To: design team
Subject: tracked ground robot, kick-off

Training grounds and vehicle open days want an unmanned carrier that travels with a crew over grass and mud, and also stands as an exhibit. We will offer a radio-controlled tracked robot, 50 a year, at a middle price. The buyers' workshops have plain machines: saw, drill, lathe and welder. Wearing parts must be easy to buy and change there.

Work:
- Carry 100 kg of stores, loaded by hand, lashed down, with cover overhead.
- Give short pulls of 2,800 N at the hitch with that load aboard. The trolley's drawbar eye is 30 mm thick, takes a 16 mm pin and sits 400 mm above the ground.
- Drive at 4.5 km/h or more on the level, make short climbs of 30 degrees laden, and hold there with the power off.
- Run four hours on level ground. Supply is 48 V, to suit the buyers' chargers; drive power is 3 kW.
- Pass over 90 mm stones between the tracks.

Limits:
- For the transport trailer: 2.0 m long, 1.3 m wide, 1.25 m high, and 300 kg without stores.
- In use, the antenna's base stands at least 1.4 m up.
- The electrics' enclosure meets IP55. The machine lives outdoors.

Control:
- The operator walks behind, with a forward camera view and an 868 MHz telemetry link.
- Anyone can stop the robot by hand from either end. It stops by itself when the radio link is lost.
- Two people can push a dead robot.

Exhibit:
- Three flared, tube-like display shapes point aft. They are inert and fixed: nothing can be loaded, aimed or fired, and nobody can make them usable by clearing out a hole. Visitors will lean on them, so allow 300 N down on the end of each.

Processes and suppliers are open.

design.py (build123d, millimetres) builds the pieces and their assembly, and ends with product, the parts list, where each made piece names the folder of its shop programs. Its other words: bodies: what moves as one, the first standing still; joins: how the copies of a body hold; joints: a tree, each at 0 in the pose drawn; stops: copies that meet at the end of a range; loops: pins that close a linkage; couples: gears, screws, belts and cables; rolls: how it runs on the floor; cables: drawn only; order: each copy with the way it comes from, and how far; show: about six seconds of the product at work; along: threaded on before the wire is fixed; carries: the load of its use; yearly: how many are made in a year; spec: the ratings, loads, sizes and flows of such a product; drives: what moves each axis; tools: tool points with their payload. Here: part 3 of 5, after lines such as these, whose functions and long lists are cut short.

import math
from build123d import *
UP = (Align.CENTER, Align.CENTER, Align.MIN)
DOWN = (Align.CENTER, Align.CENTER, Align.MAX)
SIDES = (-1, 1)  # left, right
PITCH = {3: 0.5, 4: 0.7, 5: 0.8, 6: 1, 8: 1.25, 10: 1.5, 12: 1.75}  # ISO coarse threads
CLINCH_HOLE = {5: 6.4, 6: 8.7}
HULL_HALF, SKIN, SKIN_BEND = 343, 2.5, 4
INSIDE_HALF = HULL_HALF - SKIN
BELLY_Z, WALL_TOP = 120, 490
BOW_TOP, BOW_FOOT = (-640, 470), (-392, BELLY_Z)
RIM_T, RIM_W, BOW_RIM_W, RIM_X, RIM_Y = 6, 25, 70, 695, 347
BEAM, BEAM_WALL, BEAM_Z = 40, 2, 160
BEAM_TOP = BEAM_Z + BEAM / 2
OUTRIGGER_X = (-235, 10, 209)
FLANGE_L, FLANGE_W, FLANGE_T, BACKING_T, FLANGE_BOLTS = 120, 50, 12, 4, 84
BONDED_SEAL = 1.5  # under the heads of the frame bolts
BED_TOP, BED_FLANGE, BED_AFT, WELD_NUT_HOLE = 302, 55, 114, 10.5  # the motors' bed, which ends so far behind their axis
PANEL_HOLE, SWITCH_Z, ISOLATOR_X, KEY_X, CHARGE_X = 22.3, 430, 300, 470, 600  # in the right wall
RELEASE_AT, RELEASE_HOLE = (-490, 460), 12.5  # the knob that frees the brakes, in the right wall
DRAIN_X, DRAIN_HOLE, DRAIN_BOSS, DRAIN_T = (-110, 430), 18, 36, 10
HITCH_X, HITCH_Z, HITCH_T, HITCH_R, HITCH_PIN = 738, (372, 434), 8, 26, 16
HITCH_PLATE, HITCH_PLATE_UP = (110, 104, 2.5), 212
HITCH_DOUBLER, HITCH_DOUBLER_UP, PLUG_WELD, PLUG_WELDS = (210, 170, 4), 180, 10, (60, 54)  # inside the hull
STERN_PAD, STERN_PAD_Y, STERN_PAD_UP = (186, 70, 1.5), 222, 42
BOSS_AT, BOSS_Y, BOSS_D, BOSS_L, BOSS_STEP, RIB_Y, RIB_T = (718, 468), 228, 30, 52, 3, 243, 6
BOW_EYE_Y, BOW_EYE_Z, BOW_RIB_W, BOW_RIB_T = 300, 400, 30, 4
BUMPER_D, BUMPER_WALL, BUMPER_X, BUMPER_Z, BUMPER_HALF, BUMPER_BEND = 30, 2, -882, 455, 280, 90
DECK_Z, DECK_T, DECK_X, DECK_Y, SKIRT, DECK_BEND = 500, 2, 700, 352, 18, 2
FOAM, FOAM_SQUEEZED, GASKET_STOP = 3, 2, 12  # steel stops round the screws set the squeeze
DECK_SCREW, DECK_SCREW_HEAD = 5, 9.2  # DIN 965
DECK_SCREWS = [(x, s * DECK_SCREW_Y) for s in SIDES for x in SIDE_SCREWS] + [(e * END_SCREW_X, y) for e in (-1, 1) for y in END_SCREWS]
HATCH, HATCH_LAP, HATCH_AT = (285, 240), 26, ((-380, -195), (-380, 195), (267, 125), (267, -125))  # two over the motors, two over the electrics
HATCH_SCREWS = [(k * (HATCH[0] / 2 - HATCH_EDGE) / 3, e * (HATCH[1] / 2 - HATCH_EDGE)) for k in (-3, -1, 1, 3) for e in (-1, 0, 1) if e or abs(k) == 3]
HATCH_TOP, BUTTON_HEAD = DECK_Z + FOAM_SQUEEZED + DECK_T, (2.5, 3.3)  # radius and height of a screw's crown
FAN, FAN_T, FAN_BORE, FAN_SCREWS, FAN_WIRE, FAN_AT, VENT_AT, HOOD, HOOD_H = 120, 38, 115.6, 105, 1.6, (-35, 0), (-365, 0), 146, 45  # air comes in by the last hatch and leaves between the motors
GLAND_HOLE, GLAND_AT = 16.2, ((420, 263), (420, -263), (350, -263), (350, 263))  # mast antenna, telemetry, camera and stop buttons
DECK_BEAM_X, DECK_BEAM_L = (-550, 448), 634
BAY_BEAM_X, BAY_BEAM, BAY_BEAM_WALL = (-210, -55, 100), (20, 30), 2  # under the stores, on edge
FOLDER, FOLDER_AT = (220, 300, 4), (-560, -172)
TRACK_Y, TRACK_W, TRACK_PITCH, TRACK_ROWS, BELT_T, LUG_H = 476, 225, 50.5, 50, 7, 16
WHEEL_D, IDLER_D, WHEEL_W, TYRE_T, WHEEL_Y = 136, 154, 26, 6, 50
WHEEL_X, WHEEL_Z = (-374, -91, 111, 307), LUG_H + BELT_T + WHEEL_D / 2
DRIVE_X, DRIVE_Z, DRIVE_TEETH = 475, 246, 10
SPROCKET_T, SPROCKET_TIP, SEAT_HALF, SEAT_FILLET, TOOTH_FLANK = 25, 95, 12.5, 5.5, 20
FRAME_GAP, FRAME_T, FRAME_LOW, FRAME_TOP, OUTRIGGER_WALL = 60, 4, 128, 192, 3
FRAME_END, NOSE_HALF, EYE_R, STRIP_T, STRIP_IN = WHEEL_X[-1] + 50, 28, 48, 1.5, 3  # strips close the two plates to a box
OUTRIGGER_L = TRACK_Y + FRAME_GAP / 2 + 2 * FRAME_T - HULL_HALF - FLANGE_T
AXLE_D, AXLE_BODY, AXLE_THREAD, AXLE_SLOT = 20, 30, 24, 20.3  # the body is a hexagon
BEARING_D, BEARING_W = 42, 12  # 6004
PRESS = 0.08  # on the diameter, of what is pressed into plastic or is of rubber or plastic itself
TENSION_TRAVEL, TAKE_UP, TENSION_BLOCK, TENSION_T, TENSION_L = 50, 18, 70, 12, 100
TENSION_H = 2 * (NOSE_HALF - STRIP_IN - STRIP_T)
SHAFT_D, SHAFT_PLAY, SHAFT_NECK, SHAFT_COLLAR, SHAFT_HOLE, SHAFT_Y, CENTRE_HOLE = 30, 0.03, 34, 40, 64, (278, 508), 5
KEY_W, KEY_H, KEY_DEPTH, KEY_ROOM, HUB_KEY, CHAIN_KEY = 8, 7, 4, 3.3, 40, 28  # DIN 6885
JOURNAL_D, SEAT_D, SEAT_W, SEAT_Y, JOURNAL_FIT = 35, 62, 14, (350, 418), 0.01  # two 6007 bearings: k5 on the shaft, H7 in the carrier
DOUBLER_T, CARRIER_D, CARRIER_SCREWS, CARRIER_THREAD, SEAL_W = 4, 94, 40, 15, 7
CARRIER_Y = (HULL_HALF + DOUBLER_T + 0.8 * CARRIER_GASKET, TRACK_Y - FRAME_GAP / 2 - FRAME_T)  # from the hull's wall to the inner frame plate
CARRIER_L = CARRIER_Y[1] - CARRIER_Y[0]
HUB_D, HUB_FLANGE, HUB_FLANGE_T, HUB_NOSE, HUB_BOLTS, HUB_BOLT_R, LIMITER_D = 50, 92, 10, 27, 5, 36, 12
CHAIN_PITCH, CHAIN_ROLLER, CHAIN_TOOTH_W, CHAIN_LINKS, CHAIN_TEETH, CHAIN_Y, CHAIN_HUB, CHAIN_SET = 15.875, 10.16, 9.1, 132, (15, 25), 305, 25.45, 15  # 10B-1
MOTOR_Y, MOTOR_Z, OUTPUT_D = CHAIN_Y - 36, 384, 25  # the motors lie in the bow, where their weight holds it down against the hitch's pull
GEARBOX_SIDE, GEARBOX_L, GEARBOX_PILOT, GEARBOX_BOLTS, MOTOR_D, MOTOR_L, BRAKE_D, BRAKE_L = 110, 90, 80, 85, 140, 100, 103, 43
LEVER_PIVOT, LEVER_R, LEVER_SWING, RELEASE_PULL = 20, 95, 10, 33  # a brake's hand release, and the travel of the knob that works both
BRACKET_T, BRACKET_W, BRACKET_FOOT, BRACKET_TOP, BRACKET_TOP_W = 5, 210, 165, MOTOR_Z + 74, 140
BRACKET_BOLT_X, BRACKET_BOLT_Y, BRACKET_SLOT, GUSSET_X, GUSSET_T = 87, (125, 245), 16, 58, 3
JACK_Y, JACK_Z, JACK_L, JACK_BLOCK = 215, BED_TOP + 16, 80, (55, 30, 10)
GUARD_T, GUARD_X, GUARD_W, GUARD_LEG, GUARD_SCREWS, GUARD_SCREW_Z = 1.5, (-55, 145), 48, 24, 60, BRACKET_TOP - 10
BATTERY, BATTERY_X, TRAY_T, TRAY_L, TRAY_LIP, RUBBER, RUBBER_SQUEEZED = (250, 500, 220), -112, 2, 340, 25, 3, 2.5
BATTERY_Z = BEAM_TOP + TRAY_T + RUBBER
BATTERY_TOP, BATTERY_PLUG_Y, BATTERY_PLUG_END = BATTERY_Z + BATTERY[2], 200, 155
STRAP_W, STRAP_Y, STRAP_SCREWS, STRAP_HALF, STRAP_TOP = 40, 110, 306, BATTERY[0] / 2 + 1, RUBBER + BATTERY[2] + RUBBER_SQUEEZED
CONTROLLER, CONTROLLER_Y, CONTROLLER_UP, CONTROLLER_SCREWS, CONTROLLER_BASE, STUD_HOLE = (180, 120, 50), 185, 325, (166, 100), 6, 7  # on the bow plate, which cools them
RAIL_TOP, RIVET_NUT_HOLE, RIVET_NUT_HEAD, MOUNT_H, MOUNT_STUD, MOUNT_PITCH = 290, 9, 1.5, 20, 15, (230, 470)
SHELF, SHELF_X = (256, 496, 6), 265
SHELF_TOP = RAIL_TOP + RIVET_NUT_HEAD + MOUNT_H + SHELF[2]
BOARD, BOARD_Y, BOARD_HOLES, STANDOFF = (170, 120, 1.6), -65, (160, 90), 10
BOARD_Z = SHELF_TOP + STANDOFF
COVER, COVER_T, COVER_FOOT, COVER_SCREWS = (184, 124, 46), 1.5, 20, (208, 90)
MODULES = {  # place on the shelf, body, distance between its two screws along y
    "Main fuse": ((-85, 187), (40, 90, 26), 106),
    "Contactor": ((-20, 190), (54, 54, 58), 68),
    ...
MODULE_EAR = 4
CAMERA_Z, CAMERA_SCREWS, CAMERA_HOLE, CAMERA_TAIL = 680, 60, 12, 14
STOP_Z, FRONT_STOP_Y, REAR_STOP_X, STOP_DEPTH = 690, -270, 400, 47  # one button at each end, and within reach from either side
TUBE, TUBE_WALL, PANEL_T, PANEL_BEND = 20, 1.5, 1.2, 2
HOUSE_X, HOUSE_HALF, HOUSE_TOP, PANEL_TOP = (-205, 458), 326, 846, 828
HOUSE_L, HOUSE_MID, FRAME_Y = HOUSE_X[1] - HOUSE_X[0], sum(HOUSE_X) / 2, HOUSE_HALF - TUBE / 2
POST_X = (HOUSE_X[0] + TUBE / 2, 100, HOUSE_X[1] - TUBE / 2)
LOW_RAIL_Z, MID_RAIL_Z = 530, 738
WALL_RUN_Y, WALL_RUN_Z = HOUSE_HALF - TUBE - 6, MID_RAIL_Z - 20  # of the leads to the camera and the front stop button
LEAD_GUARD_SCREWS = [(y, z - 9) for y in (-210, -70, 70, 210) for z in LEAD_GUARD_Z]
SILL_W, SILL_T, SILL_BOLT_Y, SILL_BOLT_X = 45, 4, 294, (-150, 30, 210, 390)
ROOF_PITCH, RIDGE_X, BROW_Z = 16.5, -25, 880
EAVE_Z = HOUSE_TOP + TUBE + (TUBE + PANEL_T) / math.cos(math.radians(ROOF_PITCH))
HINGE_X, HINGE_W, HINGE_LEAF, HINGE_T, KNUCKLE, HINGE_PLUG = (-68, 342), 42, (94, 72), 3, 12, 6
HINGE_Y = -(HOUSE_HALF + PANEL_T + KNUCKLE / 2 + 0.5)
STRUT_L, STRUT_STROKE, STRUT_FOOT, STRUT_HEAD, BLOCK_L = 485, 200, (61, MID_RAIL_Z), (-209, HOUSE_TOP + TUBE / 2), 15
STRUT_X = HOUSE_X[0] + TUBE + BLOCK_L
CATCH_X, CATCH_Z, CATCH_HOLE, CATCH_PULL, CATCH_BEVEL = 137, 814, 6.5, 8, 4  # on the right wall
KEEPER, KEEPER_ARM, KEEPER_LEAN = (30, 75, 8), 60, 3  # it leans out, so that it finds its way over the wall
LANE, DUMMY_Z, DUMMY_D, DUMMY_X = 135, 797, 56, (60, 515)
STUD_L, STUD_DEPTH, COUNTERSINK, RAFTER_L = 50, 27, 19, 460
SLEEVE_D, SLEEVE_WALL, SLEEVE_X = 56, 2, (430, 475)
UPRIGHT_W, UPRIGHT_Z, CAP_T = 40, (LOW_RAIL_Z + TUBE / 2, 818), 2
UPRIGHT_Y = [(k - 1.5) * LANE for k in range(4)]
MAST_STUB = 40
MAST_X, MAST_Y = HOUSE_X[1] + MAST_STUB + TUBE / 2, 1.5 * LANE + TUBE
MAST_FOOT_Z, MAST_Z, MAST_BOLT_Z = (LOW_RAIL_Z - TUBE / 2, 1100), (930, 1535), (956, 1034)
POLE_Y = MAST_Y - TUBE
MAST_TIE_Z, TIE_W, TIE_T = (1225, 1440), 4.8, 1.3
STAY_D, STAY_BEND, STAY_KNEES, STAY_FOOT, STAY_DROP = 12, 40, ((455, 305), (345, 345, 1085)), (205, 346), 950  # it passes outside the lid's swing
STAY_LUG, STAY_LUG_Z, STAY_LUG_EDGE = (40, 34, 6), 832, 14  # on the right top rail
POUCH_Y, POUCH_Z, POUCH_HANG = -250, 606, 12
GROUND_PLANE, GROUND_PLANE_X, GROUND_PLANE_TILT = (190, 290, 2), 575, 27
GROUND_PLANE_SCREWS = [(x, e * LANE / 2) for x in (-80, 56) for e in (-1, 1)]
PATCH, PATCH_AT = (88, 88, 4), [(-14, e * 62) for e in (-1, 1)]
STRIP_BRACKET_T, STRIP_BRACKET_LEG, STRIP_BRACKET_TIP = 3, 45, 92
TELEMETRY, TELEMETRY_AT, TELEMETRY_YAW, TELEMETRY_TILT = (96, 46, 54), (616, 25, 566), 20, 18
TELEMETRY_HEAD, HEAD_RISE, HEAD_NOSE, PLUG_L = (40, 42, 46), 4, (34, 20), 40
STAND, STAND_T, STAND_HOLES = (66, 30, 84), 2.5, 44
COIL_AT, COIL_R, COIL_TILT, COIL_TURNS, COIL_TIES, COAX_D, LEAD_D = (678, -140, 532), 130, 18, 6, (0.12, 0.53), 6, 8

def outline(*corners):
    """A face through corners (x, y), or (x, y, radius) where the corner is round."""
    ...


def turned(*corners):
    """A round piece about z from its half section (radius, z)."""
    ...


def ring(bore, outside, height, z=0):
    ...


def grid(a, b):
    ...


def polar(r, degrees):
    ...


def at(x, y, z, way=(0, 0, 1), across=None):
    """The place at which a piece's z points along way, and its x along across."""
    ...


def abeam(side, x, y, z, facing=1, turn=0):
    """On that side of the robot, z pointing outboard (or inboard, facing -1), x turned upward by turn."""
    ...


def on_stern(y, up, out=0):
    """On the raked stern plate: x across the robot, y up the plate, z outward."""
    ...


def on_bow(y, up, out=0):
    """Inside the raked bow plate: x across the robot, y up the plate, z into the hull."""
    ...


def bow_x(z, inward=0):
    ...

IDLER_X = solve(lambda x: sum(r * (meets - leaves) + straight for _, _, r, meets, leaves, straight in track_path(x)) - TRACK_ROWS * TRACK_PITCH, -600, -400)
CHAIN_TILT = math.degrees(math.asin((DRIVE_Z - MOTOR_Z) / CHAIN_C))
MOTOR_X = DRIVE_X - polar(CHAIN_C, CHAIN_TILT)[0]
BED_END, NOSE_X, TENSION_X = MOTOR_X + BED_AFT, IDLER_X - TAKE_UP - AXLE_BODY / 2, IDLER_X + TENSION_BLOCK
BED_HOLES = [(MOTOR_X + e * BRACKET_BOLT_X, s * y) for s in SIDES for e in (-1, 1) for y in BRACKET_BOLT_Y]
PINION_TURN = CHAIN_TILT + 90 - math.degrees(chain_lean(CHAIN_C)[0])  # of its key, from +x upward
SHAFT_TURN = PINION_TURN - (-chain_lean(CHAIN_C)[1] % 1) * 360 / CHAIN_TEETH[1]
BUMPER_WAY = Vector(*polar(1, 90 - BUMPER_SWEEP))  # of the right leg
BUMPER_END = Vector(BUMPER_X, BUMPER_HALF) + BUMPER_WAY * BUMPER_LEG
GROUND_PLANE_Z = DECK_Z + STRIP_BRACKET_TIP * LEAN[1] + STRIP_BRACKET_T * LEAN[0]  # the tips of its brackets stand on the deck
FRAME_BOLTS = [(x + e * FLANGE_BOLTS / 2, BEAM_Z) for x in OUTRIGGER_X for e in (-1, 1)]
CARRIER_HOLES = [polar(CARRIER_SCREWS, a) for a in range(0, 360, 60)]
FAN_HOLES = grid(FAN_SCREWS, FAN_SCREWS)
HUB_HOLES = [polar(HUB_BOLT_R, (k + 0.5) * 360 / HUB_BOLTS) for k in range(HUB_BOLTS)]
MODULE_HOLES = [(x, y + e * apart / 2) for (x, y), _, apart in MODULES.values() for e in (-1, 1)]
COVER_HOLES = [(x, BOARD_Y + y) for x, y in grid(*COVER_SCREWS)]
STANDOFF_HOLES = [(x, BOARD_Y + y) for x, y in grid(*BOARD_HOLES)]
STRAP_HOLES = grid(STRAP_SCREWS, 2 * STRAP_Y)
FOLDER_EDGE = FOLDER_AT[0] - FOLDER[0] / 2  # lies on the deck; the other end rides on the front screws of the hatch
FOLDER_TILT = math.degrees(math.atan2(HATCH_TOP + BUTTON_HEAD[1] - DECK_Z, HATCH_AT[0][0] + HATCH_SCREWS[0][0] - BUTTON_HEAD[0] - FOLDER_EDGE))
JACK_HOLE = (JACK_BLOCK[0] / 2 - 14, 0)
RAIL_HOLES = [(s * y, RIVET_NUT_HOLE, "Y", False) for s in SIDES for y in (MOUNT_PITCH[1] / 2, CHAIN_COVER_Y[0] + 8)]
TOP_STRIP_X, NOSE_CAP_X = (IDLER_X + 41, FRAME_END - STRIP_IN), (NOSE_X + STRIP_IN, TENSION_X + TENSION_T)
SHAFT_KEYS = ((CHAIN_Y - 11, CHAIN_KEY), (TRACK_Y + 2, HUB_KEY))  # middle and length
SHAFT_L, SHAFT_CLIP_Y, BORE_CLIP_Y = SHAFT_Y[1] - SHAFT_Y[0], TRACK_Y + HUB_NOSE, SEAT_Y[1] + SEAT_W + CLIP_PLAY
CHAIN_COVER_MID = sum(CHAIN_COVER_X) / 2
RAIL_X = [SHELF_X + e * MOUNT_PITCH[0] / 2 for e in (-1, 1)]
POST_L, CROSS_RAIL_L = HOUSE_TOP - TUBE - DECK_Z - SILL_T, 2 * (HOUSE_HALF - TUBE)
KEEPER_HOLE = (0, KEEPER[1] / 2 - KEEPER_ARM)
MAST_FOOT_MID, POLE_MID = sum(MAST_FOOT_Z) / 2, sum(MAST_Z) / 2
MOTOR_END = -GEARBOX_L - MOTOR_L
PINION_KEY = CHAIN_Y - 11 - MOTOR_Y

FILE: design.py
def make_shoulder_screw():
    with BuildPart() as screw:
        add(turned((0, -23), (3, -23), (3, -12), (3.99, -12), (3.99, 0), (6.5, 0), (6.5, 5.5), (0, 5.5)))
        extrude(socket_of(4, 5.5), amount=-3.3, mode=Mode.SUBTRACT)
    return screw.part


def make_hitch_pin():
    with BuildPart() as pin:
        add(turned((0, -80), (6.5, -80), (8, -77), (8, 0), (12.5, 0), (12.5, 2.9), (10.9, 4.5), (0, 4.5)))
        with Locations(at(0, 0, -74, (0, 1, 0))):
            Cylinder(2, 20, mode=Mode.SUBTRACT)
    return pin.part


def make_r_clip():
    """The straight leg lies along x in the pin's hole."""
    wire, grip = 3.2, (HITCH_PIN + 3.2) / 2 + 0.05
    loop, bend, y = 2.4 * wire, 2 * wire, 3.2 * wire
    x = math.sqrt((grip + bend) ** 2 - y**2)
    back = -x - math.sqrt((bend + loop) ** 2 - (y - loop) ** 2)
    f, g, tip = loop / (loop + bend), grip / (grip + bend), 60 + back - loop - wire / 2
    with BuildPart() as clip:
        with BuildLine() as path:
            Line((tip, 0), (back, 0))
            a = TangentArc((back, 0), (back + f * (-x - back), loop + f * (y - loop)), tangent=(-1, 0))
            b = TangentArc(a @ 1, (-g * x, g * y), tangent=a % 1)
            c = TangentArc(b @ 1, (g * x, g * y), tangent=b % 1)
            TangentArc(c @ 1, (x + 0.77 * bend, y - 0.64 * bend), tangent=c % 1)
        with BuildSketch(Plane((tip, 0, 0), z_dir=(-1, 0, 0))):
            Circle(wire / 2)
        sweep(path=path.line)
    return clip.part


def make_bumper_plug():
    bore = BUMPER_D / 2 - BUMPER_WALL  # its three fins stand 0.5 over the bore when free
    fins = [corner for z in (-12, -8, -4) for corner in ((bore - 1, z), (bore + PRESS / 2, z + 1), (bore + PRESS / 2, z + 1.5), (bore - 1, z + 1.5))]
    return turned((0, 0), (bore - 2.5, 0), (bore - 2.5, -13), (bore - 1, -13), *fins, (bore - 1, 0), (BUMPER_D / 2, 0), (BUMPER_D / 2, 4, 2), (0, 4))


def make_drain_plug():
    with BuildPart() as plug:
        add(turned((0, -12), (6, -12), (6, 0), (8.5, 0), (8.5, 3), (0, 3)))
        extrude(socket_of(6, 3), amount=-7, mode=Mode.SUBTRACT)
    return plug.part


def make_sealing_ring():
    return ring(12.2, 15.5, 1.5)


def make_bonded_seal():
    return ring(12.1, 22, BONDED_SEAL)


def make_gasket_stop():
    return ring(6.4, GASKET_STOP, FOAM_SQUEEZED)


def hexagon(flats, height):
    with BuildPart() as prism:
        with BuildSketch():
            RegularPolygon(flats / 2, 6, major_radius=False)
        extrude(amount=height)
    return prism.part


def socket_of(key, z):
    with BuildSketch(Plane.XY.offset(z)) as socket:
        RegularPolygon(key / 2, 6, major_radius=False)
    return socket.sketch


def shank(d, length):
    return [(0, -length), (d / 2 - 0.1 * d, -length), (d / 2, 0.1 * d - length)]


HEXAGON = {6: (10, 4, 5.2), 8: (13, 5.3, 6.8), 10: (16, 6.4, 8.4), 12: (18, 7.5, 10.8)}  # across flats, bolt head, nut
FLANGED = {8: (13, 8.1, 18, 1.2), 10: (15, 9.2, 22.3, 1.5), 12: (16, 11.5, 26.6, 1.8)}  # DIN 6921: across flats, head, flange, its edge


def hex_bolt(d, length):
    with BuildPart() as bolt:
        add(hexagon(*HEXAGON[d][:2]))
        add(turned(*shank(d, length), (d / 2, 0), (0, 0)))
    return bolt.part


def flange_bolt(d, length):
    flats, head, flange, edge = FLANGED[d]
    with BuildPart() as bolt:
        add(hexagon(flats, head))
        add(turned(*shank(d, length), (d / 2, 0), (flange / 2, 0), (flange / 2, edge), (0.45 * flats, edge + 0.25 * (flange - flats)), (0, edge + 0.25 * (flange - flats))))
    return bolt.part


def socket_screw(d, length, head, top, key):
    """head: its half section, from the shank outward and up to top."""
    with BuildPart() as screw:
        add(turned(*shank(d, length), *head, (0, top)))
        extrude(socket_of(key, top), amount=-0.45 * d, mode=Mode.SUBTRACT)
    return screw.part


def cap_screw(d, length):
    r, key = {3: (2.75, 2.5), 4: (3.5, 3), 5: (4.25, 4), 6: (5, 5)}[d]
    return socket_screw(d, length, [(d / 2, 0), (r, 0), (r, 0.9 * d), (r - 0.1 * d, d)], d, key)


def button_screw(length):
    return socket_screw(6, length, [(3, 0), (5.25, 0), (5.25, 0.5), (4.4, 2.4, 3), BUTTON_HEAD], BUTTON_HEAD[1], 4)


def countersunk_screw(length):
    return socket_screw(8, length, [(4, -4.96), (8.96, 0)], 0, 5)


def set_screw(length):
    return socket_screw(6, length, [(3, 0)], 0, 3)


def nut(d, locking=False):
    flats, _, height = HEXAGON[d]
    with BuildPart() as body:
        add(hexagon(flats, height))
        if locking:
            Cylinder(0.46 * flats, height + 0.3 * d, align=UP)
        Cylinder(d / 2, 4 * d, mode=Mode.SUBTRACT)
    return body.part


def wings(boss, high, span, top, t):
    with BuildPart() as grip:
        Cone(boss / 2, boss / 2 - 1, high, align=UP)
        with BuildSketch(Plane.XZ):
            add(outline((4, 2), (span / 2 + 1, high, 4), (span / 2 - 1, top, 4), (span / 4 - 1, top, 3), (4, high)))
            mirror(about=Plane.YZ)
        extrude(amount=t / 2, both=True)
    return grip.part


def make_wing_nut():
    with BuildPart() as body:
        add(wings(12, 7.8, 30, 15.6, 2.4))
        Cylinder(3, 20, mode=Mode.SUBTRACT)
    return body.part


def make_stud():
    return turned(*shank(12, STUD_L), (6, 0), (0, 0))


def make_rivet_nut():
    return turned((3.6, RIVET_NUT_HEAD), (6.5, RIVET_NUT_HEAD), (6.5, 0), (4.48, 0), (4.48, -10), (3, -10), (3, -3.5), (3.6, -3.5))


def make_weld_nut():
    """DIN 929; its collar sits in the sheet."""
    with BuildPart() as body:
        add(hexagon(14, 5.6))
        Cylinder(WELD_NUT_HOLE / 2 - 0.05, 0.9, align=DOWN)
        Cylinder(4, 20, mode=Mode.SUBTRACT)
    return body.part


def make_weld_stud():
    return turned((0, 0), (3.25, 0), (3.25, 1), (2.5, 1), (2.5, 15.5), (2, 16), (0, 16))


def make_flange_nut():
    with BuildPart() as body:
        add(hexagon(8, 5))
        add(turned((0, 0), (5.9, 0), (5.9, 1), (3.9, 1.9), (0, 1.9)))
        Cylinder(2.5, 20, mode=Mode.SUBTRACT)
    return body.part


def clinch_nut(d):
    body, height = {5: (8.7, 2), 6: (11, 4)}[d]
    return turned((d / 2, -0.9), (CLINCH_HOLE[d] / 2, -0.9), (CLINCH_HOLE[d] / 2, 0), (body / 2, 0), (body / 2, height), (d / 2, height))  # the sheet flows into its knurl and undercut


def make_m3_screw():
    return cap_screw(3, 6)


def make_m4_screw():
    return cap_screw(4, 10)


def make_m5_screw():
    return cap_screw(5, 10)


def make_fan_screw():
    return cap_screw(4, 50)


def make_carrier_screw():
    return cap_screw(6, 20)


def make_frame_screw():
    return button_screw(16)


def make_m6_screw():
    return button_screw(12)


def make_sealing_screw():
    return button_screw(10)


def make_deck_screw():
    r, head = DECK_SCREW / 2, DECK_SCREW_HEAD / 2
    return socket_screw(DECK_SCREW, 10, [(r, r - head), (head, 0)], 0, 3)


def make_m8_bolt():
    return flange_bolt(8, 16)


def make_bracket_bolt():
    return flange_bolt(8, 20)


def make_sprocket_bolt():
    return flange_bolt(8, 35)


def make_m12_bolt():
    return flange_bolt(12, 20)


def make_jack_screw():
    return hex_bolt(8, JACK_L)


def make_jack_nut():
    return nut(8)


def make_release_nut():
    return nut(12)


def make_lashing_bolt():
    return hex_bolt(10, 70)


def make_lashing_nut():
    return nut(10, locking=True)


def make_tension_screw():
    return hex_bolt(12, TENSION_L)


def make_tension_nut():
    return nut(12)


def make_mast_bolt():
    return hex_bolt(6, 50)


def make_dummy_screw():
    return countersunk_screw(70)


def make_pinion_set_screw():
    return set_screw(12)


def make_chain_wheel_set_screw():
    return set_screw(20)


def make_m5_clinch_nut():
    return clinch_nut(5)


def make_m6_clinch_nut():
    return clinch_nut(6)


# Where each copy stands; left before right

X, Y, Z = (1, 0, 0), (0, 1, 0), (0, 0, 1)
AHEAD, LEFT, BELOW = (-1, 0, 0), (0, -1, 0), (0, 0, -1)


def both(x, y, z):
    return [Pos(x, s * y, z) for s in SIDES]


def handed(x, y, z):
    """A piece whose +y is outboard: the left copy is turned about z."""
    return [Pos(x, s * y, z) * Rot(0, 0, 90 - 90 * s) for s in SIDES]


def spots(places, holes, z=0, way=Z):
    """Screws or nuts on a pattern of holes, given in the coordinates of the pieces that stand at places."""
    return [place * at(x, y, z, way) for place in places for x, y in holes]


def shaft(y, facing=1):
    return [abeam(s, DRIVE_X, y, DRIVE_Z, facing, SHAFT_TURN) for s in SIDES]


def motor_axis(y, facing=1, turn=90):
    return [abeam(s, MOTOR_X, y, MOTOR_Z, facing, turn) for s in SIDES]


def keys(places, r):
    return [place * at(r - KEY_DEPTH, 0, 0, X, Z) for place in places]


def on_keys(places, r, z, length):
    """Set screws whose tips bear on the keys."""
    return [place * at(r - KEY_DEPTH + KEY_H + length, 0, z, X) for place in places]


STATIONS = [("Idler", IDLER_X, DRIVE_Z), *((kind, x, WHEEL_Z) for kind, x in zip(("Spoked", "Plain", "Plain", "Spoked"), WHEEL_X))]


def wheels(out, kind=None):
    """On each end of each axle, so far out from the middle of the track."""
    return [at(x, s * TRACK_Y + e * out, z, (0, e, 0)) for s in SIDES for k, x, z in STATIONS if kind in (None, k) for e in (-1, 1)]


def along_x(x, y, z):
    return at(x, y, z, X)


def along_y(x, y, z):
    return at(x, y, z, LEFT)


def strut(end, other):
    return at(STRUT_X + 6, *end, (0, other[0] - end[0], other[1] - end[1]), X)


def coil_spot(turns, r=0):
    """On the coiled antenna lead; its turns wind once round their bundle, r from its middle."""
    out, up = polar(r, 360 * turns / COIL_TURNS)
    return Pos(COIL_AT) * Rot(0, COIL_TILT, 0) * Rot(0, 0, 180 + 360 * turns) * at(COIL_R + out, 0, up, Y)


FRAME_SEALS = [abeam(s, x, INSIDE_HALF - BACKING_T, z, -1) for s in SIDES for x, z in FRAME_BOLTS]
CARRIERS = [abeam(s, DRIVE_X, CARRIER_Y[0], DRIVE_Z) for s in SIDES]
SHAFT_BEARINGS = [abeam(s, DRIVE_X, y, DRIVE_Z) for s in SIDES for y in SEAT_Y]
HUBS = shaft(TRACK_Y, -1)  # their flanges lie inboard
HATCHES = [Pos(x, y, DECK_Z + FOAM_SQUEEZED) for x, y in HATCH_AT]
INLET, OUTLET = HATCHES[-1] * Pos(*FAN_AT, 0), Pos(*VENT_AT, DECK_Z)
ISOLATOR, KEY, CHARGE = (abeam(1, x, HULL_HALF, SWITCH_Z, turn=180) for x in (ISOLATOR_X, KEY_X, CHARGE_X))
RELEASE = abeam(1, RELEASE_AT[0], HULL_HALF, RELEASE_AT[1])
STOP_BUTTONS = [at(HOUSE_X[0] - PANEL_T, FRONT_STOP_Y, STOP_Z, AHEAD), abeam(1, REAR_STOP_X, HOUSE_HALF + PANEL_T, STOP_Z)]
CONTROLLERS = [on_bow(s * CONTROLLER_Y, CONTROLLER_UP) for s in SIDES]
CAMERA = at(HOUSE_X[0] - PANEL_T, 0, CAMERA_Z, AHEAD)
ON_SLOPE = Pos(GROUND_PLANE_X, -LANE, GROUND_PLANE_Z) * Rot(0, GROUND_PLANE_TILT, 0)
PATCHES = [ON_SLOPE * Pos(*spot, GROUND_PLANE[2]) for spot in PATCH_AT]
CASE = Pos(TELEMETRY_AT) * Rot(0, 0, TELEMETRY_YAW) * Rot(0, TELEMETRY_TILT, 0)
HEAD = CASE * at(-TELEMETRY[0] / 2, 0, HEAD_RISE, AHEAD, Z)
PLUG = HEAD * Pos(0, 0, TELEMETRY_HEAD[0] + HEAD_NOSE[1])
ON_SHELF, TRAY = Pos(SHELF_X, 0, SHELF_TOP), Pos(BATTERY_X, 0, BEAM_TOP)
GUARD_HOLES = [abeam(s, MOTOR_X + e * GUARD_SCREWS / 2, MOTOR_Y, GUARD_SCREW_Z, -1) for s in SIDES for e in (-1, 1)]
LEVER_Y = MOTOR_Y + MOTOR_END - LEVER_PIVOT
SILL_BOLTS = [Pos(x, s * SILL_BOLT_Y, DECK_Z + SILL_T) for s in SIDES for x in SILL_BOLT_X]
KEEPER_PLACE = Pos(CATCH_X, HOUSE_HALF + PANEL_T, CATCH_Z + KEEPER_ARM) * Rot(KEEPER_LEAN, 0, 0) * at(0, 0, -KEEPER[1] / 2, Y, AHEAD)
CATCH = KEEPER_PLACE * Pos(*KEEPER_HOLE, KEEPER[2])
BOSSES = [abeam(s, BOSS_AT[0], BOSS_Y - BOSS_L / 2, BOSS_AT[1]) for s in SIDES]

BOW_WAY = (BOW_TOP[0] - BOW_FOOT[0], 0, BOW_TOP[1] - BOW_FOOT[1])
DUMMY_Y, SLEEVE_Y = [k * LANE for k in (-2, 0, 2)], [s * LANE for s in SIDES]
CROSS_RAILS = [(x, z) for x in POST_X for z in (LOW_RAIL_Z, MID_RAIL_Z)][:-1]  # the two low ones in front bound the payload's bay
LID_Z, SLOPE = HOUSE_TOP + TUBE / 2, polar(1, ROOF_PITCH)
HINGES = [Pos(x, HINGE_Y, HOUSE_TOP) for x in HINGE_X]

PLACES = {
    "Belly": [Location()],
    "Hull side": [Pos(0, SKIN / 2 - HULL_HALF, 0)],
    "Right hull side": [Pos(0, HULL_HALF - SKIN / 2, 0)],
    "Side rim": handed(0, RIM_Y - RIM_W / 2, WALL_TOP),
    "Bow rim": [at(BOW_RIM_W / 2 - RIM_X, 0, WALL_TOP, Z, Y)],
    "Stern rim": [at(RIM_X - RIM_W / 2, 0, WALL_TOP, Z, LEFT)],
    "Cross member": [along_y(x, 0, BEAM_Z) for x in OUTRIGGER_X],
    "Backing plate": [abeam(s, x, INSIDE_HALF, BEAM_Z, -1) for s in SIDES for x in OUTRIGGER_X],
    "Motor bed": [Location()],
    "Weld nut": spots([Location()], BED_HOLES, BED_TOP - SKIN, BELOW),
    "Jack block": [at(BED_END, s * JACK_Y, JACK_Z - JACK_HOLE[0], X, Z) for s in SIDES],
    "Bow rib": both(0, BOW_EYE_Y, 0),
    "Shaft doubler": both(DRIVE_X, HULL_HALF + DOUBLER_T / 2, DRIVE_Z),
    "Drain boss": [Pos(x, 0, BELLY_Z - DRAIN_T) for x in DRAIN_X],
    "Battery tray": [TRAY],
    "Shelf rail": [along_y(x, 0, RAIL_TOP - TUBE / 2) for x in RAIL_X],
    "Hitch plate": [on_stern(0, HITCH_PLATE_UP)],
    "Hitch doubler": [on_stern(0, HITCH_DOUBLER_UP, -SKIN - HITCH_DOUBLER[2])],
    "Lower hitch lug": [Pos(HITCH_X, 0, HITCH_Z[0])],
    "Upper hitch lug": [Pos(HITCH_X, 0, HITCH_Z[1])],
    "Stern pad": [on_stern(s * STERN_PAD_Y, STERN_PAD_UP) for s in SIDES],
    "Stern rib": both(BOSS_AT[0], RIB_Y, BOSS_AT[1]),
    "Stern boss": BOSSES,
    "Bow eye": [at(bow_x(BOW_EYE_Z), s * BOW_EYE_Y, BOW_EYE_Z, LEFT, BOW_WAY) for s in SIDES],
    "Bumper": [Pos(BUMPER_X, 0, BUMPER_Z)],
    "Bumper arm": [Pos(0, s * HULL_HALF, BUMPER_Z) * Rot(90 - 90 * s, 0, 0) for s in SIDES],
    "Bumper plug": [at(BUMPER_END.X, s * BUMPER_END.Y, BUMPER_Z, (BUMPER_WAY.X, s * BUMPER_WAY.Y, 0), Z) for s in SIDES],
    "Hitch pin": [Pos(HITCH_X, 0, HITCH_Z[1] + HITCH_T)],
    "R clip": [Pos(HITCH_X, 0, HITCH_Z[1] + HITCH_T - 74) * Rot(0, 0, -90)],
    "Lashing bolt": [boss * Rot(180, 0, 0) for boss in BOSSES],
    "Lashing nut": [boss * Pos(0, 0, BOSS_L) for boss in BOSSES],
    "Drain plug": [at(x, 0, BELLY_Z - DRAIN_T - 1.5, BELOW) for x in DRAIN_X],
    "Sealing ring": [at(x, 0, BELLY_Z - DRAIN_T, BELOW) for x in DRAIN_X],
    "Rivet nut": [Pos(x, y, RAIL_TOP) for x in RAIL_X for y, *_ in RAIL_HOLES],
    "Deck": [Pos(0, 0, DECK_Z)],
    "Deck gasket": [Pos(0, 0, WALL_TOP + RIM_T)],
    "Deck beam": [along_y(x, 0, DECK_Z - DECK_T - TUBE / 2) for x in DECK_BEAM_X],
    "Bay beam": [along_y(x, 0, DECK_Z - DECK_T - BAY_BEAM[1] / 2) for x in BAY_BEAM_X],
    "Sill boss": [at(x, s * SILL_BOLT_Y, DECK_Z - DECK_T, BELOW) for s in SIDES for x in SILL_BOLT_X],
    "Service hatch": HATCHES[:-1],
    "Fan hatch": HATCHES[-1:],
    "Fan frame": [INLET * Pos(0, 0, -FAN_T)],
    "Fan impeller": [INLET * Pos(0, 0, -FAN_T)],
    "Fan guard": [INLET * Pos(0, 0, -FAN_T - FAN_WIRE)],
    "Fan screw": spots([INLET], FAN_HOLES, -FAN_T - FAN_WIRE, BELOW),
    "Vent hood": [INLET * Pos(0, 0, DECK_T), OUTLET],
    "Hatch gasket": [Pos(x, y, DECK_Z) for x, y in HATCH_AT],
    "Ground plane": [ON_SLOPE],
    "Antenna bracket": [ON_SLOPE * Pos(0, e * LANE / 2, 0) for e in (-1, 1)],
    "Patch antenna": PATCHES,
    "Telemetry stand": [Pos(*TELEMETRY_AT[:2], DECK_Z) * Rot(0, 0, TELEMETRY_YAW) * Pos(0, TELEMETRY[1] / 2, 0)],
    "Telemetry case": [CASE],
    "Telemetry head": [HEAD],
    "Telemetry plug": [PLUG],
    "Coil tie": [coil_spot(turns) for turns in COIL_TIES],
    "Folder": [Pos(FOLDER_EDGE, FOLDER_AT[1], DECK_Z) * Rot(0, -FOLDER_TILT, 0) * Pos(FOLDER[0] / 2, 0, 0)],
    "Frame plate": both(0, TRACK_Y - (FRAME_GAP + FRAME_T) / 2, 0),
    "Outer frame plate": both(0, TRACK_Y + (FRAME_GAP + FRAME_T) / 2, 0),
    "Frame floor": both(0, TRACK_Y, 0),
    "Frame top": both(sum(TOP_STRIP_X) / 2, TRACK_Y, FRAME_TOP - STRIP_IN - STRIP_T),
    "Nose cap": both(sum(NOSE_CAP_X) / 2, TRACK_Y, DRIVE_Z + TENSION_H / 2),
    "Outrigger": [abeam(s, x, HULL_HALF + FLANGE_T + OUTRIGGER_L / 2, BEAM_Z) for s in SIDES for x in OUTRIGGER_X],
    "Outrigger flange": [abeam(s, x, HULL_HALF, BEAM_Z) for s in SIDES for x in OUTRIGGER_X],
    "Bonded seal": FRAME_SEALS,
    "Tension block": [at(TENSION_X, s * TRACK_Y, DRIVE_Z, X, Z) for s in SIDES],
    "Tension screw": [along_x(IDLER_X + AXLE_BODY / 2 + TENSION_L, s * TRACK_Y, DRIVE_Z) for s in SIDES],
    "Tension nut": [along_x(TENSION_X + TENSION_T, s * TRACK_Y, DRIVE_Z) for s in SIDES],
    "Axle": [abeam(s, x, TRACK_Y, z, turn=90) for s in SIDES for _, x, z in STATIONS],
    "Wheel spacer": wheels(FRAME_GAP / 2 + FRAME_T),
    "Idler wheel": wheels(WHEEL_Y, "Idler"),
    "Idler wheel tyre": wheels(WHEEL_Y, "Idler"),
    "Spoked wheel": wheels(WHEEL_Y, "Spoked"),
    "Spoked wheel tyre": wheels(WHEEL_Y, "Spoked"),
    "Plain wheel": wheels(WHEEL_Y, "Plain"),
    "Plain wheel tyre": wheels(WHEEL_Y, "Plain"),
    "Bearing inner ring": wheels(WHEEL_Y - BEARING_W / 2),
    "Bearing outer ring": wheels(WHEEL_Y - BEARING_W / 2),
    "Circlip": wheels(WHEEL_Y + BEARING_W / 2),
    "Track": both(0, TRACK_Y, 0),
    "Track sprocket": HUBS,
    "Sprocket hub": HUBS,
    "Compression limiter": spots(HUBS, HUB_HOLES, SPROCKET_T / 2, BELOW),
    "Sprocket bolt": spots(HUBS, HUB_HOLES, -SPROCKET_T / 2, BELOW),
    "Hub key": keys(shaft(SHAFT_KEYS[1][0]), SHAFT_D / 2),
    "Drive shaft": shaft(SHAFT_Y[0]),
    "Shaft circlip": shaft(SHAFT_CLIP_Y),
    "Shaft bearing inner ring": SHAFT_BEARINGS,
    "Shaft bearing outer ring": SHAFT_BEARINGS,
    "Bearing carrier": CARRIERS,
    "Carrier circlip": [abeam(s, DRIVE_X, BORE_CLIP_Y, DRIVE_Z) for s in SIDES],
    "Carrier gasket": [abeam(s, DRIVE_X, HULL_HALF + DOUBLER_T, DRIVE_Z) for s in SIDES],
    "Carrier screw": spots(CARRIERS, CARRIER_HOLES, INSIDE_HALF - CARRIER_Y[0], BELOW),
    "Frame screw": spots(CARRIERS, CARRIER_HOLES, CARRIER_L + FRAME_T),
    "Shaft seal": [carrier * Pos(0, 0, CARRIER_L - SEAL_W) for carrier in CARRIERS],
    "Chain wheel": shaft(CHAIN_Y, -1),
    "Chain wheel set screw": on_keys(shaft(CHAIN_Y, -1), SHAFT_D / 2, CHAIN_SET, 20),
    "Chain pinion": motor_axis(CHAIN_Y, -1, PINION_TURN),
    "Pinion set screw": on_keys(motor_axis(CHAIN_Y, -1, PINION_TURN), OUTPUT_D / 2, CHAIN_SET, 12),
    "Chain key": keys(shaft(SHAFT_KEYS[0][0]), SHAFT_D / 2) + keys(motor_axis(MOTOR_Y + PINION_KEY, 1, PINION_TURN), OUTPUT_D / 2),
    "Chain": [abeam(-1, MOTOR_X, -s * CHAIN_Y, MOTOR_Z, 1, CHAIN_TILT) for s in SIDES],
    "Gearbox": motor_axis(MOTOR_Y),
    "Gearbox output": motor_axis(MOTOR_Y, 1, PINION_TURN),
    "Motor stator": motor_axis(MOTOR_Y),
    "Motor rotor": motor_axis(MOTOR_Y),
    "Brake": motor_axis(MOTOR_Y),
    "Brake lever": motor_axis(LEVER_Y),
    "Release bush": [RELEASE],
    "Release knob": [RELEASE],
    "Release nut": spots([RELEASE], [(0, 0)], -SKIN, BELOW),
    "Motor bracket": handed(MOTOR_X, MOTOR_Y, BED_TOP),
    "Bracket gusset": [place for e in (-1, 1) for place in handed(MOTOR_X + e * (GUSSET_X + GUSSET_T / 2), MOTOR_Y, BED_TOP)],
    "Bracket bolt": spots([Location()], BED_HOLES, BED_TOP + BRACKET_T),
    "Jack screw": [along_x(MOTOR_X + GUSSET_X + GUSSET_T + JACK_L, s * JACK_Y, JACK_Z) for s in SIDES],
    "Jack nut": [along_x(BED_END + JACK_BLOCK[2], s * JACK_Y, JACK_Z) for s in SIDES],
    "Chain cover": handed(CHAIN_COVER_MID, RAIL_HOLES[-1][0], RAIL_TOP + RIVET_NUT_HEAD),
    "Left chain guard": [Pos(MOTOR_X, -MOTOR_Y - BRACKET_T, BRACKET_TOP + 4)],
    "Right chain guard": [Pos(MOTOR_X, MOTOR_Y + BRACKET_T, BRACKET_TOP + 4)],
    "Battery": [Pos(BATTERY_X, 0, BATTERY_Z)],
    "Battery mat": [TRAY * Pos(0, 0, TRAY_T)],
    "Battery strap": both(BATTERY_X, STRAP_Y, BEAM_TOP + TRAY_T),
    "Strap pad": both(BATTERY_X, STRAP_Y, BATTERY_TOP),
    "Motor controller": CONTROLLERS,
    "Shelf": [ON_SHELF * Pos(0, 0, -SHELF[2])],
    "Rubber mount": [Pos(SHELF_X + x, y, RAIL_TOP + RIVET_NUT_HEAD) for x, y in grid(*MOUNT_PITCH)],
    **{name: [ON_SHELF * Pos(*place, 0)] for name, (place, _, _) in MODULES.items()},
    "Board": [Pos(SHELF_X, BOARD_Y, BOARD_Z)],
    "Standoff": spots([ON_SHELF], STANDOFF_HOLES),
    "Board cover": [ON_SHELF * Pos(0, BOARD_Y, 0)],
    "Stop button": STOP_BUTTONS,
    "Stop button head": STOP_BUTTONS,
    "Stop button contacts": STOP_BUTTONS,
    "Key switch": [KEY],
    "Key switch contacts": [KEY],
    "Isolator": [ISOLATOR],
    "Isolator handle": [ISOLATOR],
    "Charge socket": [CHARGE],
    "Panel nut": [*spots(STOP_BUTTONS, [(0, 0)], -PANEL_T, BELOW), *spots([KEY, CHARGE], [(0, 0)], -SKIN, BELOW), ISOLATOR],
    "Cable gland": spots([Location()], GLAND_AT, DECK_Z),
    "Gland nut": spots([Location()], GLAND_AT, DECK_Z - DECK_T, BELOW),
    "Camera": [CAMERA],
    "Sill": [Pos(HOUSE_MID, s * (HOUSE_HALF - SILL_W / 2), DECK_Z + SILL_T * (s < 0)) * Rot(90 - 90 * s, 0, 0) for s in SIDES],
    "Post": [Pos(x, s * FRAME_Y, DECK_Z + SILL_T + POST_L / 2) for s in SIDES for x in POST_X],
    "Top rail": [along_x(HOUSE_MID, s * FRAME_Y, HOUSE_TOP - TUBE / 2) for s in SIDES],
    "Cross rail": [along_y(x, 0, z) for x, z in CROSS_RAILS],
    "Side panel": [Pos(0, -HOUSE_HALF - PANEL_T / 2, 0)],
    "Right side panel": [Pos(0, HOUSE_HALF + PANEL_T / 2, 0)],
    "Lashing eye": [bolt for bolt in SILL_BOLTS if bolt.position.X < POST_X[1]],
    "Front panel": [Pos(HOUSE_X[0], 0, 0)],
    "Lead guard": [Location()],
    "Lead channel": [Pos(0, s * HOUSE_HALF, WALL_RUN_Z) * Rot(90 - 90 * s, 0, 0) for s in SIDES],
    "Upright": [Pos(POST_X[2], y, sum(UPRIGHT_Z) / 2) for y in UPRIGHT_Y],
    "Upright cap": [Pos(POST_X[2], y, UPRIGHT_Z[1]) for y in UPRIGHT_Y],
    "Rack rail": [along_y(POST_X[2], k * LANE, MID_RAIL_Z) for k in (-1, 0, 1)],
    "Short rack rail": [along_y(POST_X[2], s * (FRAME_Y + UPRIGHT_Y[-1]) / 2, MID_RAIL_Z) for s in SIDES],
    "Pouch": [Pos(POST_X[2], POUCH_Y, POUCH_Z)],
    "Pouch tie": [at(POST_X[2], POUCH_Y, MID_RAIL_Z, Y, BELOW)],
    "Rack block": [Pos(x, y, MID_RAIL_Z + TUBE / 2) for x, lanes in ((POST_X[1], DUMMY_Y), (POST_X[2], DUMMY_Y + SLEEVE_Y)) for y in lanes],
    "Rack sleeve": [along_x(SLEEVE_X[0], y, DUMMY_Z) for y in SLEEVE_Y],
    "Tapped block": [along_x(STRUT_X - BLOCK_L, *STRUT_FOOT), along_x(STRUT_X - BLOCK_L, *STRUT_HEAD), Pos(MAST_X, POLE_Y, MAST_Z[1])],
    "Dummy bar": [along_x(DUMMY_X[0], y, DUMMY_Z) for y in DUMMY_Y],
    "Dummy collar": [along_x(DUMMY_X[1], y, DUMMY_Z) for y in DUMMY_Y],
    "Dummy flare": [along_x(DUMMY_X[1], y, DUMMY_Z) for y in DUMMY_Y],
    "Stud": [along_x(DUMMY_X[1] + STUD_L / 2, y, DUMMY_Z) for y in DUMMY_Y],
    "Dummy screw": [Pos(x, y, DUMMY_Z + DUMMY_D / 2 - COUNTERSINK / 2 + 8.96) for x in POST_X[1:] for y in DUMMY_Y],
    "Lid side rail": [along_x(HOUSE_MID, s * FRAME_Y, LID_Z) for s in SIDES],
    "Lid cross rail": [along_y(x, 0, LID_Z) for x in POST_X[::2]],
    "Rafter": [at(HOUSE_X[1], s * FRAME_Y, EAVE_Z - (PANEL_T + TUBE / 2) / SLOPE[0], (-SLOPE[0], 0, SLOPE[1]), (-SLOPE[1], 0, -SLOPE[0])) for s in SIDES],
    "Gable": both(0, HOUSE_HALF + PANEL_T / 2, 0),
    "Roof": [Location()],
    "Stay": [Location()],
    "Stay lug": [Pos(*STAY_FOOT, STAY_LUG_Z)],
    "Lid keeper": [KEEPER_PLACE],
    "Catch body": [CATCH],
    "Catch pin": [CATCH],
    "Hinge lower leaf": HINGES,
    "Hinge upper leaf": HINGES,
    "Gas spring tube": [strut(STRUT_HEAD, STRUT_FOOT)],
    "Gas spring rod": [strut(STRUT_FOOT, STRUT_HEAD)],
    "Shoulder screw": [along_x(STRUT_X + 12, *end) for end in (STRUT_FOOT, STRUT_HEAD)],
    "Mast foot": [Pos(MAST_X, MAST_Y, MAST_FOOT_MID)],
    "Mast stub": [along_x(HOUSE_X[1] + MAST_STUB / 2, MAST_Y, z) for z in (LOW_RAIL_Z, MID_RAIL_Z)],
    "Mast cap": [Pos(MAST_X, MAST_Y, MAST_FOOT_Z[1])],
    "Mast pole": [Pos(MAST_X, POLE_Y, POLE_MID)],
    "Mast bolt": [along_y(MAST_X, POLE_Y - TUBE / 2, z) for z in MAST_BOLT_Z],
    "Wing nut": [at(MAST_X, MAST_Y + TUBE / 2, z, Y, Z) for z in MAST_BOLT_Z],
    "Mast tie": [at(MAST_X, POLE_Y, z, Z, Y) for z in MAST_TIE_Z],
    "Antenna": [Pos(MAST_X, POLE_Y, MAST_Z[1] + BLOCK_L)],
}

# Standard screws and nuts, by what they hold
FIXINGS = {
    "M3 screw": {"board": spots([ON_SHELF], STANDOFF_HOLES, STANDOFF + BOARD[2])},
    "M4 screw": {"modules": spots([ON_SHELF], MODULE_HOLES, MODULE_EAR), "cover": spots([ON_SHELF], COVER_HOLES, COVER_T), "outlet": spots([OUTLET], FAN_HOLES, -DECK_T, BELOW)},
    "M5 screw": {"guards": GUARD_HOLES, "camera": spots([CAMERA], [(e * CAMERA_SCREWS / 2, 0) for e in (-1, 1)], 4),
                 "ground plane": spots([ON_SLOPE], GROUND_PLANE_SCREWS, GROUND_PLANE[2]), "telemetry": [CASE * at(e * STAND_HOLES / 2, TELEMETRY[1] / 2 + STAND_T, 0, Y) for e in (-1, 1)],
                 "lead guard": [at(HOUSE_X[0] - PANEL_T, y, z, AHEAD) for y, z in LEAD_GUARD_SCREWS]},
    "M5 clinch nut": {"guards": spots(GUARD_HOLES, [(0, 0)], -BRACKET_T - GUARD_T, BELOW), "camera": spots([CAMERA], [(e * CAMERA_SCREWS / 2, 0) for e in (-1, 1)], -PANEL_T, BELOW),
                      "ground plane": spots([ON_SLOPE], GROUND_PLANE_SCREWS, -STRIP_BRACKET_T, BELOW),
                      "lead guard": [at(HOUSE_X[0] + GUARD_T, y, z, X) for y, z in LEAD_GUARD_SCREWS]},
    "Weld stud": {"controllers": spots(CONTROLLERS, grid(*CONTROLLER_SCREWS))},
    "Flange nut": {"controllers": spots(CONTROLLERS, grid(*CONTROLLER_SCREWS), CONTROLLER_BASE)},
    "M6 screw": {"shelf": spots([ON_SHELF], grid(*MOUNT_PITCH)), "chain covers": [Pos(x, s * RAIL_HOLES[-1][0], RAIL_TOP + RIVET_NUT_HEAD + GUARD_T) for s in SIDES for x in RAIL_X]},
    "Deck screw": {"deck": spots([Location()], DECK_SCREWS, DECK_Z)},
    "Sealing screw": {"hatches": spots(HATCHES, HATCH_SCREWS, DECK_T), "straps": spots([TRAY], STRAP_HOLES, 2 * TRAY_T)},
    "Gasket stop": {"deck": spots([Location()], DECK_SCREWS, WALL_TOP + RIM_T), "hatches": spots(HATCHES, HATCH_SCREWS, -FOAM_SQUEEZED)},
    "M6 clinch nut": {"hatches": spots(HATCHES, HATCH_SCREWS, -FOAM_SQUEEZED - DECK_T, BELOW), "straps": spots([TRAY], STRAP_HOLES, 0, BELOW)},
    "M8 bolt": {"gearboxes": spots(motor_axis(MOTOR_Y), grid(GEARBOX_BOLTS, GEARBOX_BOLTS), BRACKET_T), "sills": [bolt for bolt in SILL_BOLTS if bolt.position.X > POST_X[1]]},
    "M12 bolt": {"axles": wheels(WHEEL_Y + BEARING_W / 2), "frames": [seal * Pos(0, 0, BONDED_SEAL) for seal in FRAME_SEALS]},
}
PLACES |= {name: [place for places in uses.values() for place in places] for name, uses in FIXINGS.items()}


def placed(name, piece):
    return [place * piece for place in PLACES[name]]


def copies(name, side=0, x=None, y=None, use=None):
    """The names of a piece's copies: all, or those on one side, at one station or for one use."""
    wanted = lambda p: p.position.Y * side >= 0 and (x is None or abs(p.position.X - x) < 1) and (y is None or abs(p.position.Y - y) < 20) and (use is None or any(p is q for q in FIXINGS[name][use]))
    return [f"{name}-{k}" for k, place in enumerate(PLACES[name], 1) if wanted(place)]


def every(*names, **where):
    return [copy for name in names for copy in copies(name, **where)]


def place_of(copy):
    name, number = copy.rsplit("-", 1)
    return PLACES[name][int(number) - 1]


def nearest(these, those, how):
    """Joins each of these to the nearest of those."""
    return [[a, min(those, key=lambda b: (place_of(a).position - place_of(b).position).length), how] for a in these]


def each(these, those, how):
    return [[a, b, how] for a in these for b in those]


def put(these, way=None, travel=60, **more):
    """Steps of the assembly; without a way, each comes in along its own axis."""
    ways = {}
    for copy in these:
        ways.setdefault(way or tuple(round(v, 4) for v in Plane(place_of(copy)).z_dir), []).append(copy)
    return [{"put": names, "from": list(way), "travel": travel, **more} for way, names in ways.items()]


def group(name, steps, way=None, travel=60, **more):
    return [{"group": name, "steps": steps}, {"put": [f"@{name}"], **({"from": list(way), "travel": travel} if way else {}), **more}]


def by_path(these, *moves):
    return [{"put": these, "path": [list(move) for move in moves]}]


def first(*these):
    return [{"put": list(these)}]


def wound(these):
    return [{"put": [copy], "in_place": "wound"} for copy in these]


# Pieces

OLIVE, BLACK, ZINC = "#53643f paint", "black plastic", "zinc steel"


def made(material, finish, *names, **more):
    return {name: {"folder": name.lower().replace(" ", "_"), "material": material, "finish": finish, **more} for name in names}


def bought(what, material, finish, grams, *threads, **more):
    """threads: (male, diameter, pitch, from, to), the ends as points or as heights on z."""
    point = lambda end: list(end) if isinstance(end, tuple) else [0, 0, end]
    listed = [{"male": male, "d": d, "pitch": pitch, "from": point(a), "to": point(b)} for male, d, pitch, a, b in threads]
    return {"bought": what, "material": material, "finish": finish, "grams": grams, **({"threads": listed} if listed else {}), **more}


def flanged(d, length, grams):
    return bought(f"hex flange bolt M{d} x {length}, class 8.8, zinc plated, DIN 6921, with locking patch", "steel, class 8.8", ZINC, grams, (True, d, PITCH[d], -2 * PITCH[d], -length))


def set_thread(bore, hub):
    return False, 6, 1, (hub / 2, 0, CHAIN_SET), (bore / 2 + KEY_ROOM, 0, CHAIN_SET)


GEAR_MOTOR = "brushless gear motor 48 V 1.5 kW 3000 rpm with Hall sensors and thermistor, planetary gearbox 10:1 and 12 V 25 W spring brake of 12 N m with hand release and its switch"
BELT = f"snowmobile track {TRACK_W} wide, {TRACK_ROWS} rows at {TRACK_PITCH} pitch, with steel clips and guide horns"
SHAFT_BEARING, FAN_UNIT = "deep groove ball bearing 6007-2RS, 35 x 62 x 14", "axial fan 120 x 120 x 38, 12 V 7 W, 185 m3/h"
RELEASE_UNIT, CATCH_UNIT = "sealed pull cable with twist-lock T-handle and M12 bulkhead bush, stroke 35", f"spring index plunger M10, non-turning bevelled pin 5, stroke {CATCH_PULL}, stainless"
E_STOP, KEY_SWITCH = "emergency stop button 22 mm, 40 mm head, twist release, 2 NC, sealed rear cover, IP67", "key switch for a 22 mm panel hole, off and on, 1 NO, IP66"
ISOLATOR_SWITCH, GLAND = "battery isolator switch 48 V 250 A, quarter turn, 22 mm panel hole, IP67, with terminal boots", "nylon cable gland M16 x 1.5 with locknut, IP68"
TELEMETRY_UNIT = "telemetry radio modem 868 MHz, 12 V 2 W, IP67, with two antenna sockets and a plug for supply and data"
HINGE, GAS_SPRING = "weld-on strap hinge 42 x 166 x 3, pin 6", f"gas spring with eyes 8/18, stroke {STRUT_STROKE}, length {STRUT_L}, 250 N"
WHEELS = {kind: f"snowmobile bogie wheel {d} x {WHEEL_W}, {kind.lower()}, rubber tyre, seat for a 6004 bearing" for kind, d in (("Idler", IDLER_D), ("Spoked", WHEEL_D), ("Plain", WHEEL_D))}

PIECES = {
    **made("mild steel S235", OLIVE, "Belly", "Hull side", "Right hull side", "Side rim", "Bow rim", "Stern rim", "Cross member", "Backing plate", "Motor bed", "Bow rib", "Shaft doubler", "Drain boss",
           "Shelf rail", "Hitch plate", "Hitch doubler", "Lower hitch lug", "Upper hitch lug", "Stern pad", "Stern rib", "Stern boss", "Bow eye", "Bumper arm", "Deck beam", "Bay beam", "Sill boss", "Outrigger", "Outrigger flange",
           "Motor bracket", "Bracket gusset", "Sill", "Post", "Top rail", "Cross rail", "Upright", "Upright cap", "Rack rail", "Short rack rail", "Rack block", "Rack sleeve", "Tapped block",
           "Mast stub", "Mast cap", "Stay", "Stay lug", "Antenna bracket", "Telemetry stand", "Lid side rail", "Lid cross rail", "Rafter", "Lid keeper"),
    **made("structural steel S355", OLIVE, "Frame plate", "Outer frame plate", "Bumper", "Mast foot", "Mast pole"),
    **made("steel DC01", OLIVE, "Frame floor", "Frame top", "Nose cap", "Battery tray", "Battery strap", "Deck", "Service hatch", "Fan hatch", "Left chain guard", "Right chain guard", "Side panel", "Right side panel", "Front panel", "Lead guard", "Lead channel", "Gable", "Roof"),
    **made("mild steel S235", OLIVE, "Tension block", threads=[{"male": False, "d": 12, "pitch": PITCH[12], "from": [0, 0, TENSION_T], "to": [0, 0, 0]}]),
    **made("mild steel S235", OLIVE, "Jack block", threads=[{"male": False, "d": 8, "pitch": PITCH[8], "from": [*JACK_HOLE, JACK_BLOCK[2]], "to": [*JACK_HOLE, 0]}]),
    **made("steel C45", ZINC, "Axle", "Wheel spacer", "Sprocket hub"),
    **made("alloy steel 42CrMo4", "bright steel", "Drive shaft"),
    **made("aluminium 6061-T6", "aluminium", "Bearing carrier", "Shelf"),
    **made("aluminium 5052-H32", "aluminium", "Board cover", "Chain cover"),
    **made("HDPE", BLACK, "Track sprocket"),
    **made("foam", "black", "Deck gasket", "Hatch gasket"),
    **made("rubber NBR", "black rubber", "Carrier gasket"),
    **made("rubber EPDM", "black rubber", "Battery mat", "Strap pad"),
    **made("aluminium 5052-H32", "#1fb57e paint", "Ground plane"),
    **made("phenolic laminate", "#5a3422 plastic", "Dummy bar"),
    **made("acetal (POM)", "#22252c plastic", "Dummy collar", "Dummy flare"),
    **made("FR4", "green", "Board"),
    "Track": bought(BELT, "rubber", "#2b2d31 rubber", 8500),
    **{f"{kind} wheel": bought(what, "PA6-GF30", "#b9b6ab plastic", 250 if kind == "Idler" else 190) for kind, what in WHEELS.items()},
    **{f"{kind} wheel tyre": bought(what, "rubber", "black rubber", 80) for kind, what in WHEELS.items()},
    "Bearing inner ring": {"bought": "BEARING 6004"},
    "Bearing outer ring": {"bought": "BEARING 6004"},
    "Circlip": bought("bore circlip DIN 472 42 x 1.75, groove 44.5 x 1.85", "spring steel", "blackened steel", 5.4, flexible=True),
    "Shaft bearing inner ring": bought(SHAFT_BEARING, "bearing steel 100Cr6", "bright steel", 52),
    "Shaft bearing outer ring": bought(SHAFT_BEARING, "bearing steel 100Cr6", "bright steel", 103),
    "Carrier circlip": bought("bore circlip DIN 472 62 x 2, groove 65 x 2.15", "spring steel", "blackened steel", 11.2, flexible=True),
    "Shaft circlip": bought("shaft circlip DIN 471 30 x 1.5, groove 28.6 x 1.6", "spring steel", "blackened steel", 3.2, flexible=True),
    "Shaft seal": bought("rotary shaft seal 35 x 62 x 7, type AS, nbr", "rubber NBR", "black rubber", 24),
    "Compression limiter": bought(f"knurled steel compression limiter for M8, {LIMITER_D} x {SPROCKET_T}, zinc plated", "steel", ZINC, 11),
    "Hub key": bought(f"parallel key DIN6885 A 8 x 7 x {HUB_KEY}, steel C45", "steel C45", "bright steel", 17),
    "Chain key": bought(f"parallel key DIN6885 A 8 x 7 x {CHAIN_KEY}, steel C45", "steel C45", "bright steel", 11),
    "Chain pinion": bought("sprocket 10B-1, 15 teeth, finished bore 25 with keyway and set screw hole", "steel C45", "blackened steel", 560, set_thread(OUTPUT_D, 57)),
    "Chain wheel": bought("sprocket 10B-1, 25 teeth, finished bore 30 with keyway and set screw hole", "steel C45", "blackened steel", 1450, set_thread(SHAFT_D, 80)),
    "Chain": bought(f"roller chain 10B-1, {CHAIN_LINKS} links", "steel", "blackened steel", 15 * CHAIN_LINKS),
    "Gearbox": bought(GEAR_MOTOR, "steel", "dark grey paint", 3400, *((False, 8, 1.25, (x, y, 0), (x, y, -14)) for x, y in grid(GEARBOX_BOLTS, GEARBOX_BOLTS))),

    "Gearbox output": bought(GEAR_MOTOR, "steel", "bright steel", 900),
    "Motor stator": bought(GEAR_MOTOR, "aluminium", "black paint", 5200),
    "Motor rotor": bought(GEAR_MOTOR, "steel", "bright steel", 1800),
    "Brake": bought(GEAR_MOTOR, "steel", ZINC, 1500),
    "Brake lever": bought(GEAR_MOTOR, "steel", ZINC, 75),
    "Release bush": bought(RELEASE_UNIT, "stainless steel 304", "bright steel", 35, (True, 12, 1.75, -1, -16)),
    "Release knob": bought(RELEASE_UNIT, "PA6", "red plastic", 25),
    "Fan frame": bought(FAN_UNIT, "PBT-GF30", BLACK, 170),
    "Fan impeller": bought(FAN_UNIT, "PBT-GF30", BLACK, 90),
    "Fan guard": bought("wire finger guard 120 x 120, holes on a 105 square", "steel", "chrome", 30),
    "Vent hood": bought(f"roof vent hood {HOOD} x {HOOD} with filter mat, IP55, for a 120 fan", "ABS", BLACK, 200, *((False, 4, 0.7, (x, y, 0), (x, y, 12)) for x, y in FAN_HOLES)),
    "Battery": bought("LiFePO4 battery 48 V 50 Ah, 100 A, with management board, protection, thermistors, CAN and a touch-proof 175 A plug", "ABS", "dark blue plastic", 27000),
    "Motor controller": bought("brushless motor controller 48 V 80 A peak, Hall and thermistor inputs, enable input, CAN, with terminal boots", "aluminium", "aluminium", 1100),
    "Main fuse": bought("covered fuse holder with bolt-down fuse 125 A 58 V", "PA6", BLACK, 110),
    "Contactor": bought("contactor 48 V 200 A, coil 12 V 6 W, with mirror contact and terminal boots", "PA6", BLACK, 430),
    "Precharge resistor": bought("aluminium-housed precharge resistor 47 ohm 50 W", "aluminium", "brass", 35),
    "Converter": bought("DC-DC converter 48 V to 12 V 10 A", "aluminium", "aluminium", 290),
    "Fuse box": bought("blade fuse box 58 V, M6 feed stud and three ways, with fuses of 20, 10 and 3 A", "PA6", BLACK, 90),
    "Minus bar": bought("covered bus bar 150 A with three M8 studs", "PA6", BLACK, 110),
    "Radio": bought("radio data link 12 V 6 W with video input and a serial port", "aluminium", "dark grey paint", 180),
    "Camera": bought("driving camera 12 V 2 W, IP67", "aluminium", "black paint", 140),
    "Antenna": bought("whip antenna 190 long on an M6 stud", "PA6", BLACK, 60, (True, 6, 1, 0, -10)),
    "Telemetry case": bought(TELEMETRY_UNIT, "aluminium", "#26282c paint", 280, *((False, 5, 0.8, (x, TELEMETRY[1] / 2, 0), (x, TELEMETRY[1] / 2 - 10, 0)) for x in (-STAND_HOLES / 2, STAND_HOLES / 2))),
    "Telemetry head": bought(TELEMETRY_UNIT, "aluminium", "#6c6e76 paint", 130),
    "Telemetry plug": bought(TELEMETRY_UNIT, "PA6", BLACK, 20),
    "Patch antenna": bought(f"self-adhesive patch antenna 868 MHz, {PATCH[0]} x {PATCH[1]}, for a metal ground plane, with its coaxial lead", "ABS", BLACK, 45),
    "Pouch": bought("drawstring pouch for spare fuses and the keys", "fabric", "#93abc8 paint", 60),
    "Folder": bought("document folder A4", "card", "#e0708c paint", 120, prop=True),
    "Stop button": bought(E_STOP, "PA6", "yellow plastic", 14, (True, 22, 1.5, -13, -0.5)),
    "Stop button head": bought(E_STOP, "PA6", "red plastic", 14),
    "Stop button contacts": bought(E_STOP, "PA6", "grey plastic", 28),
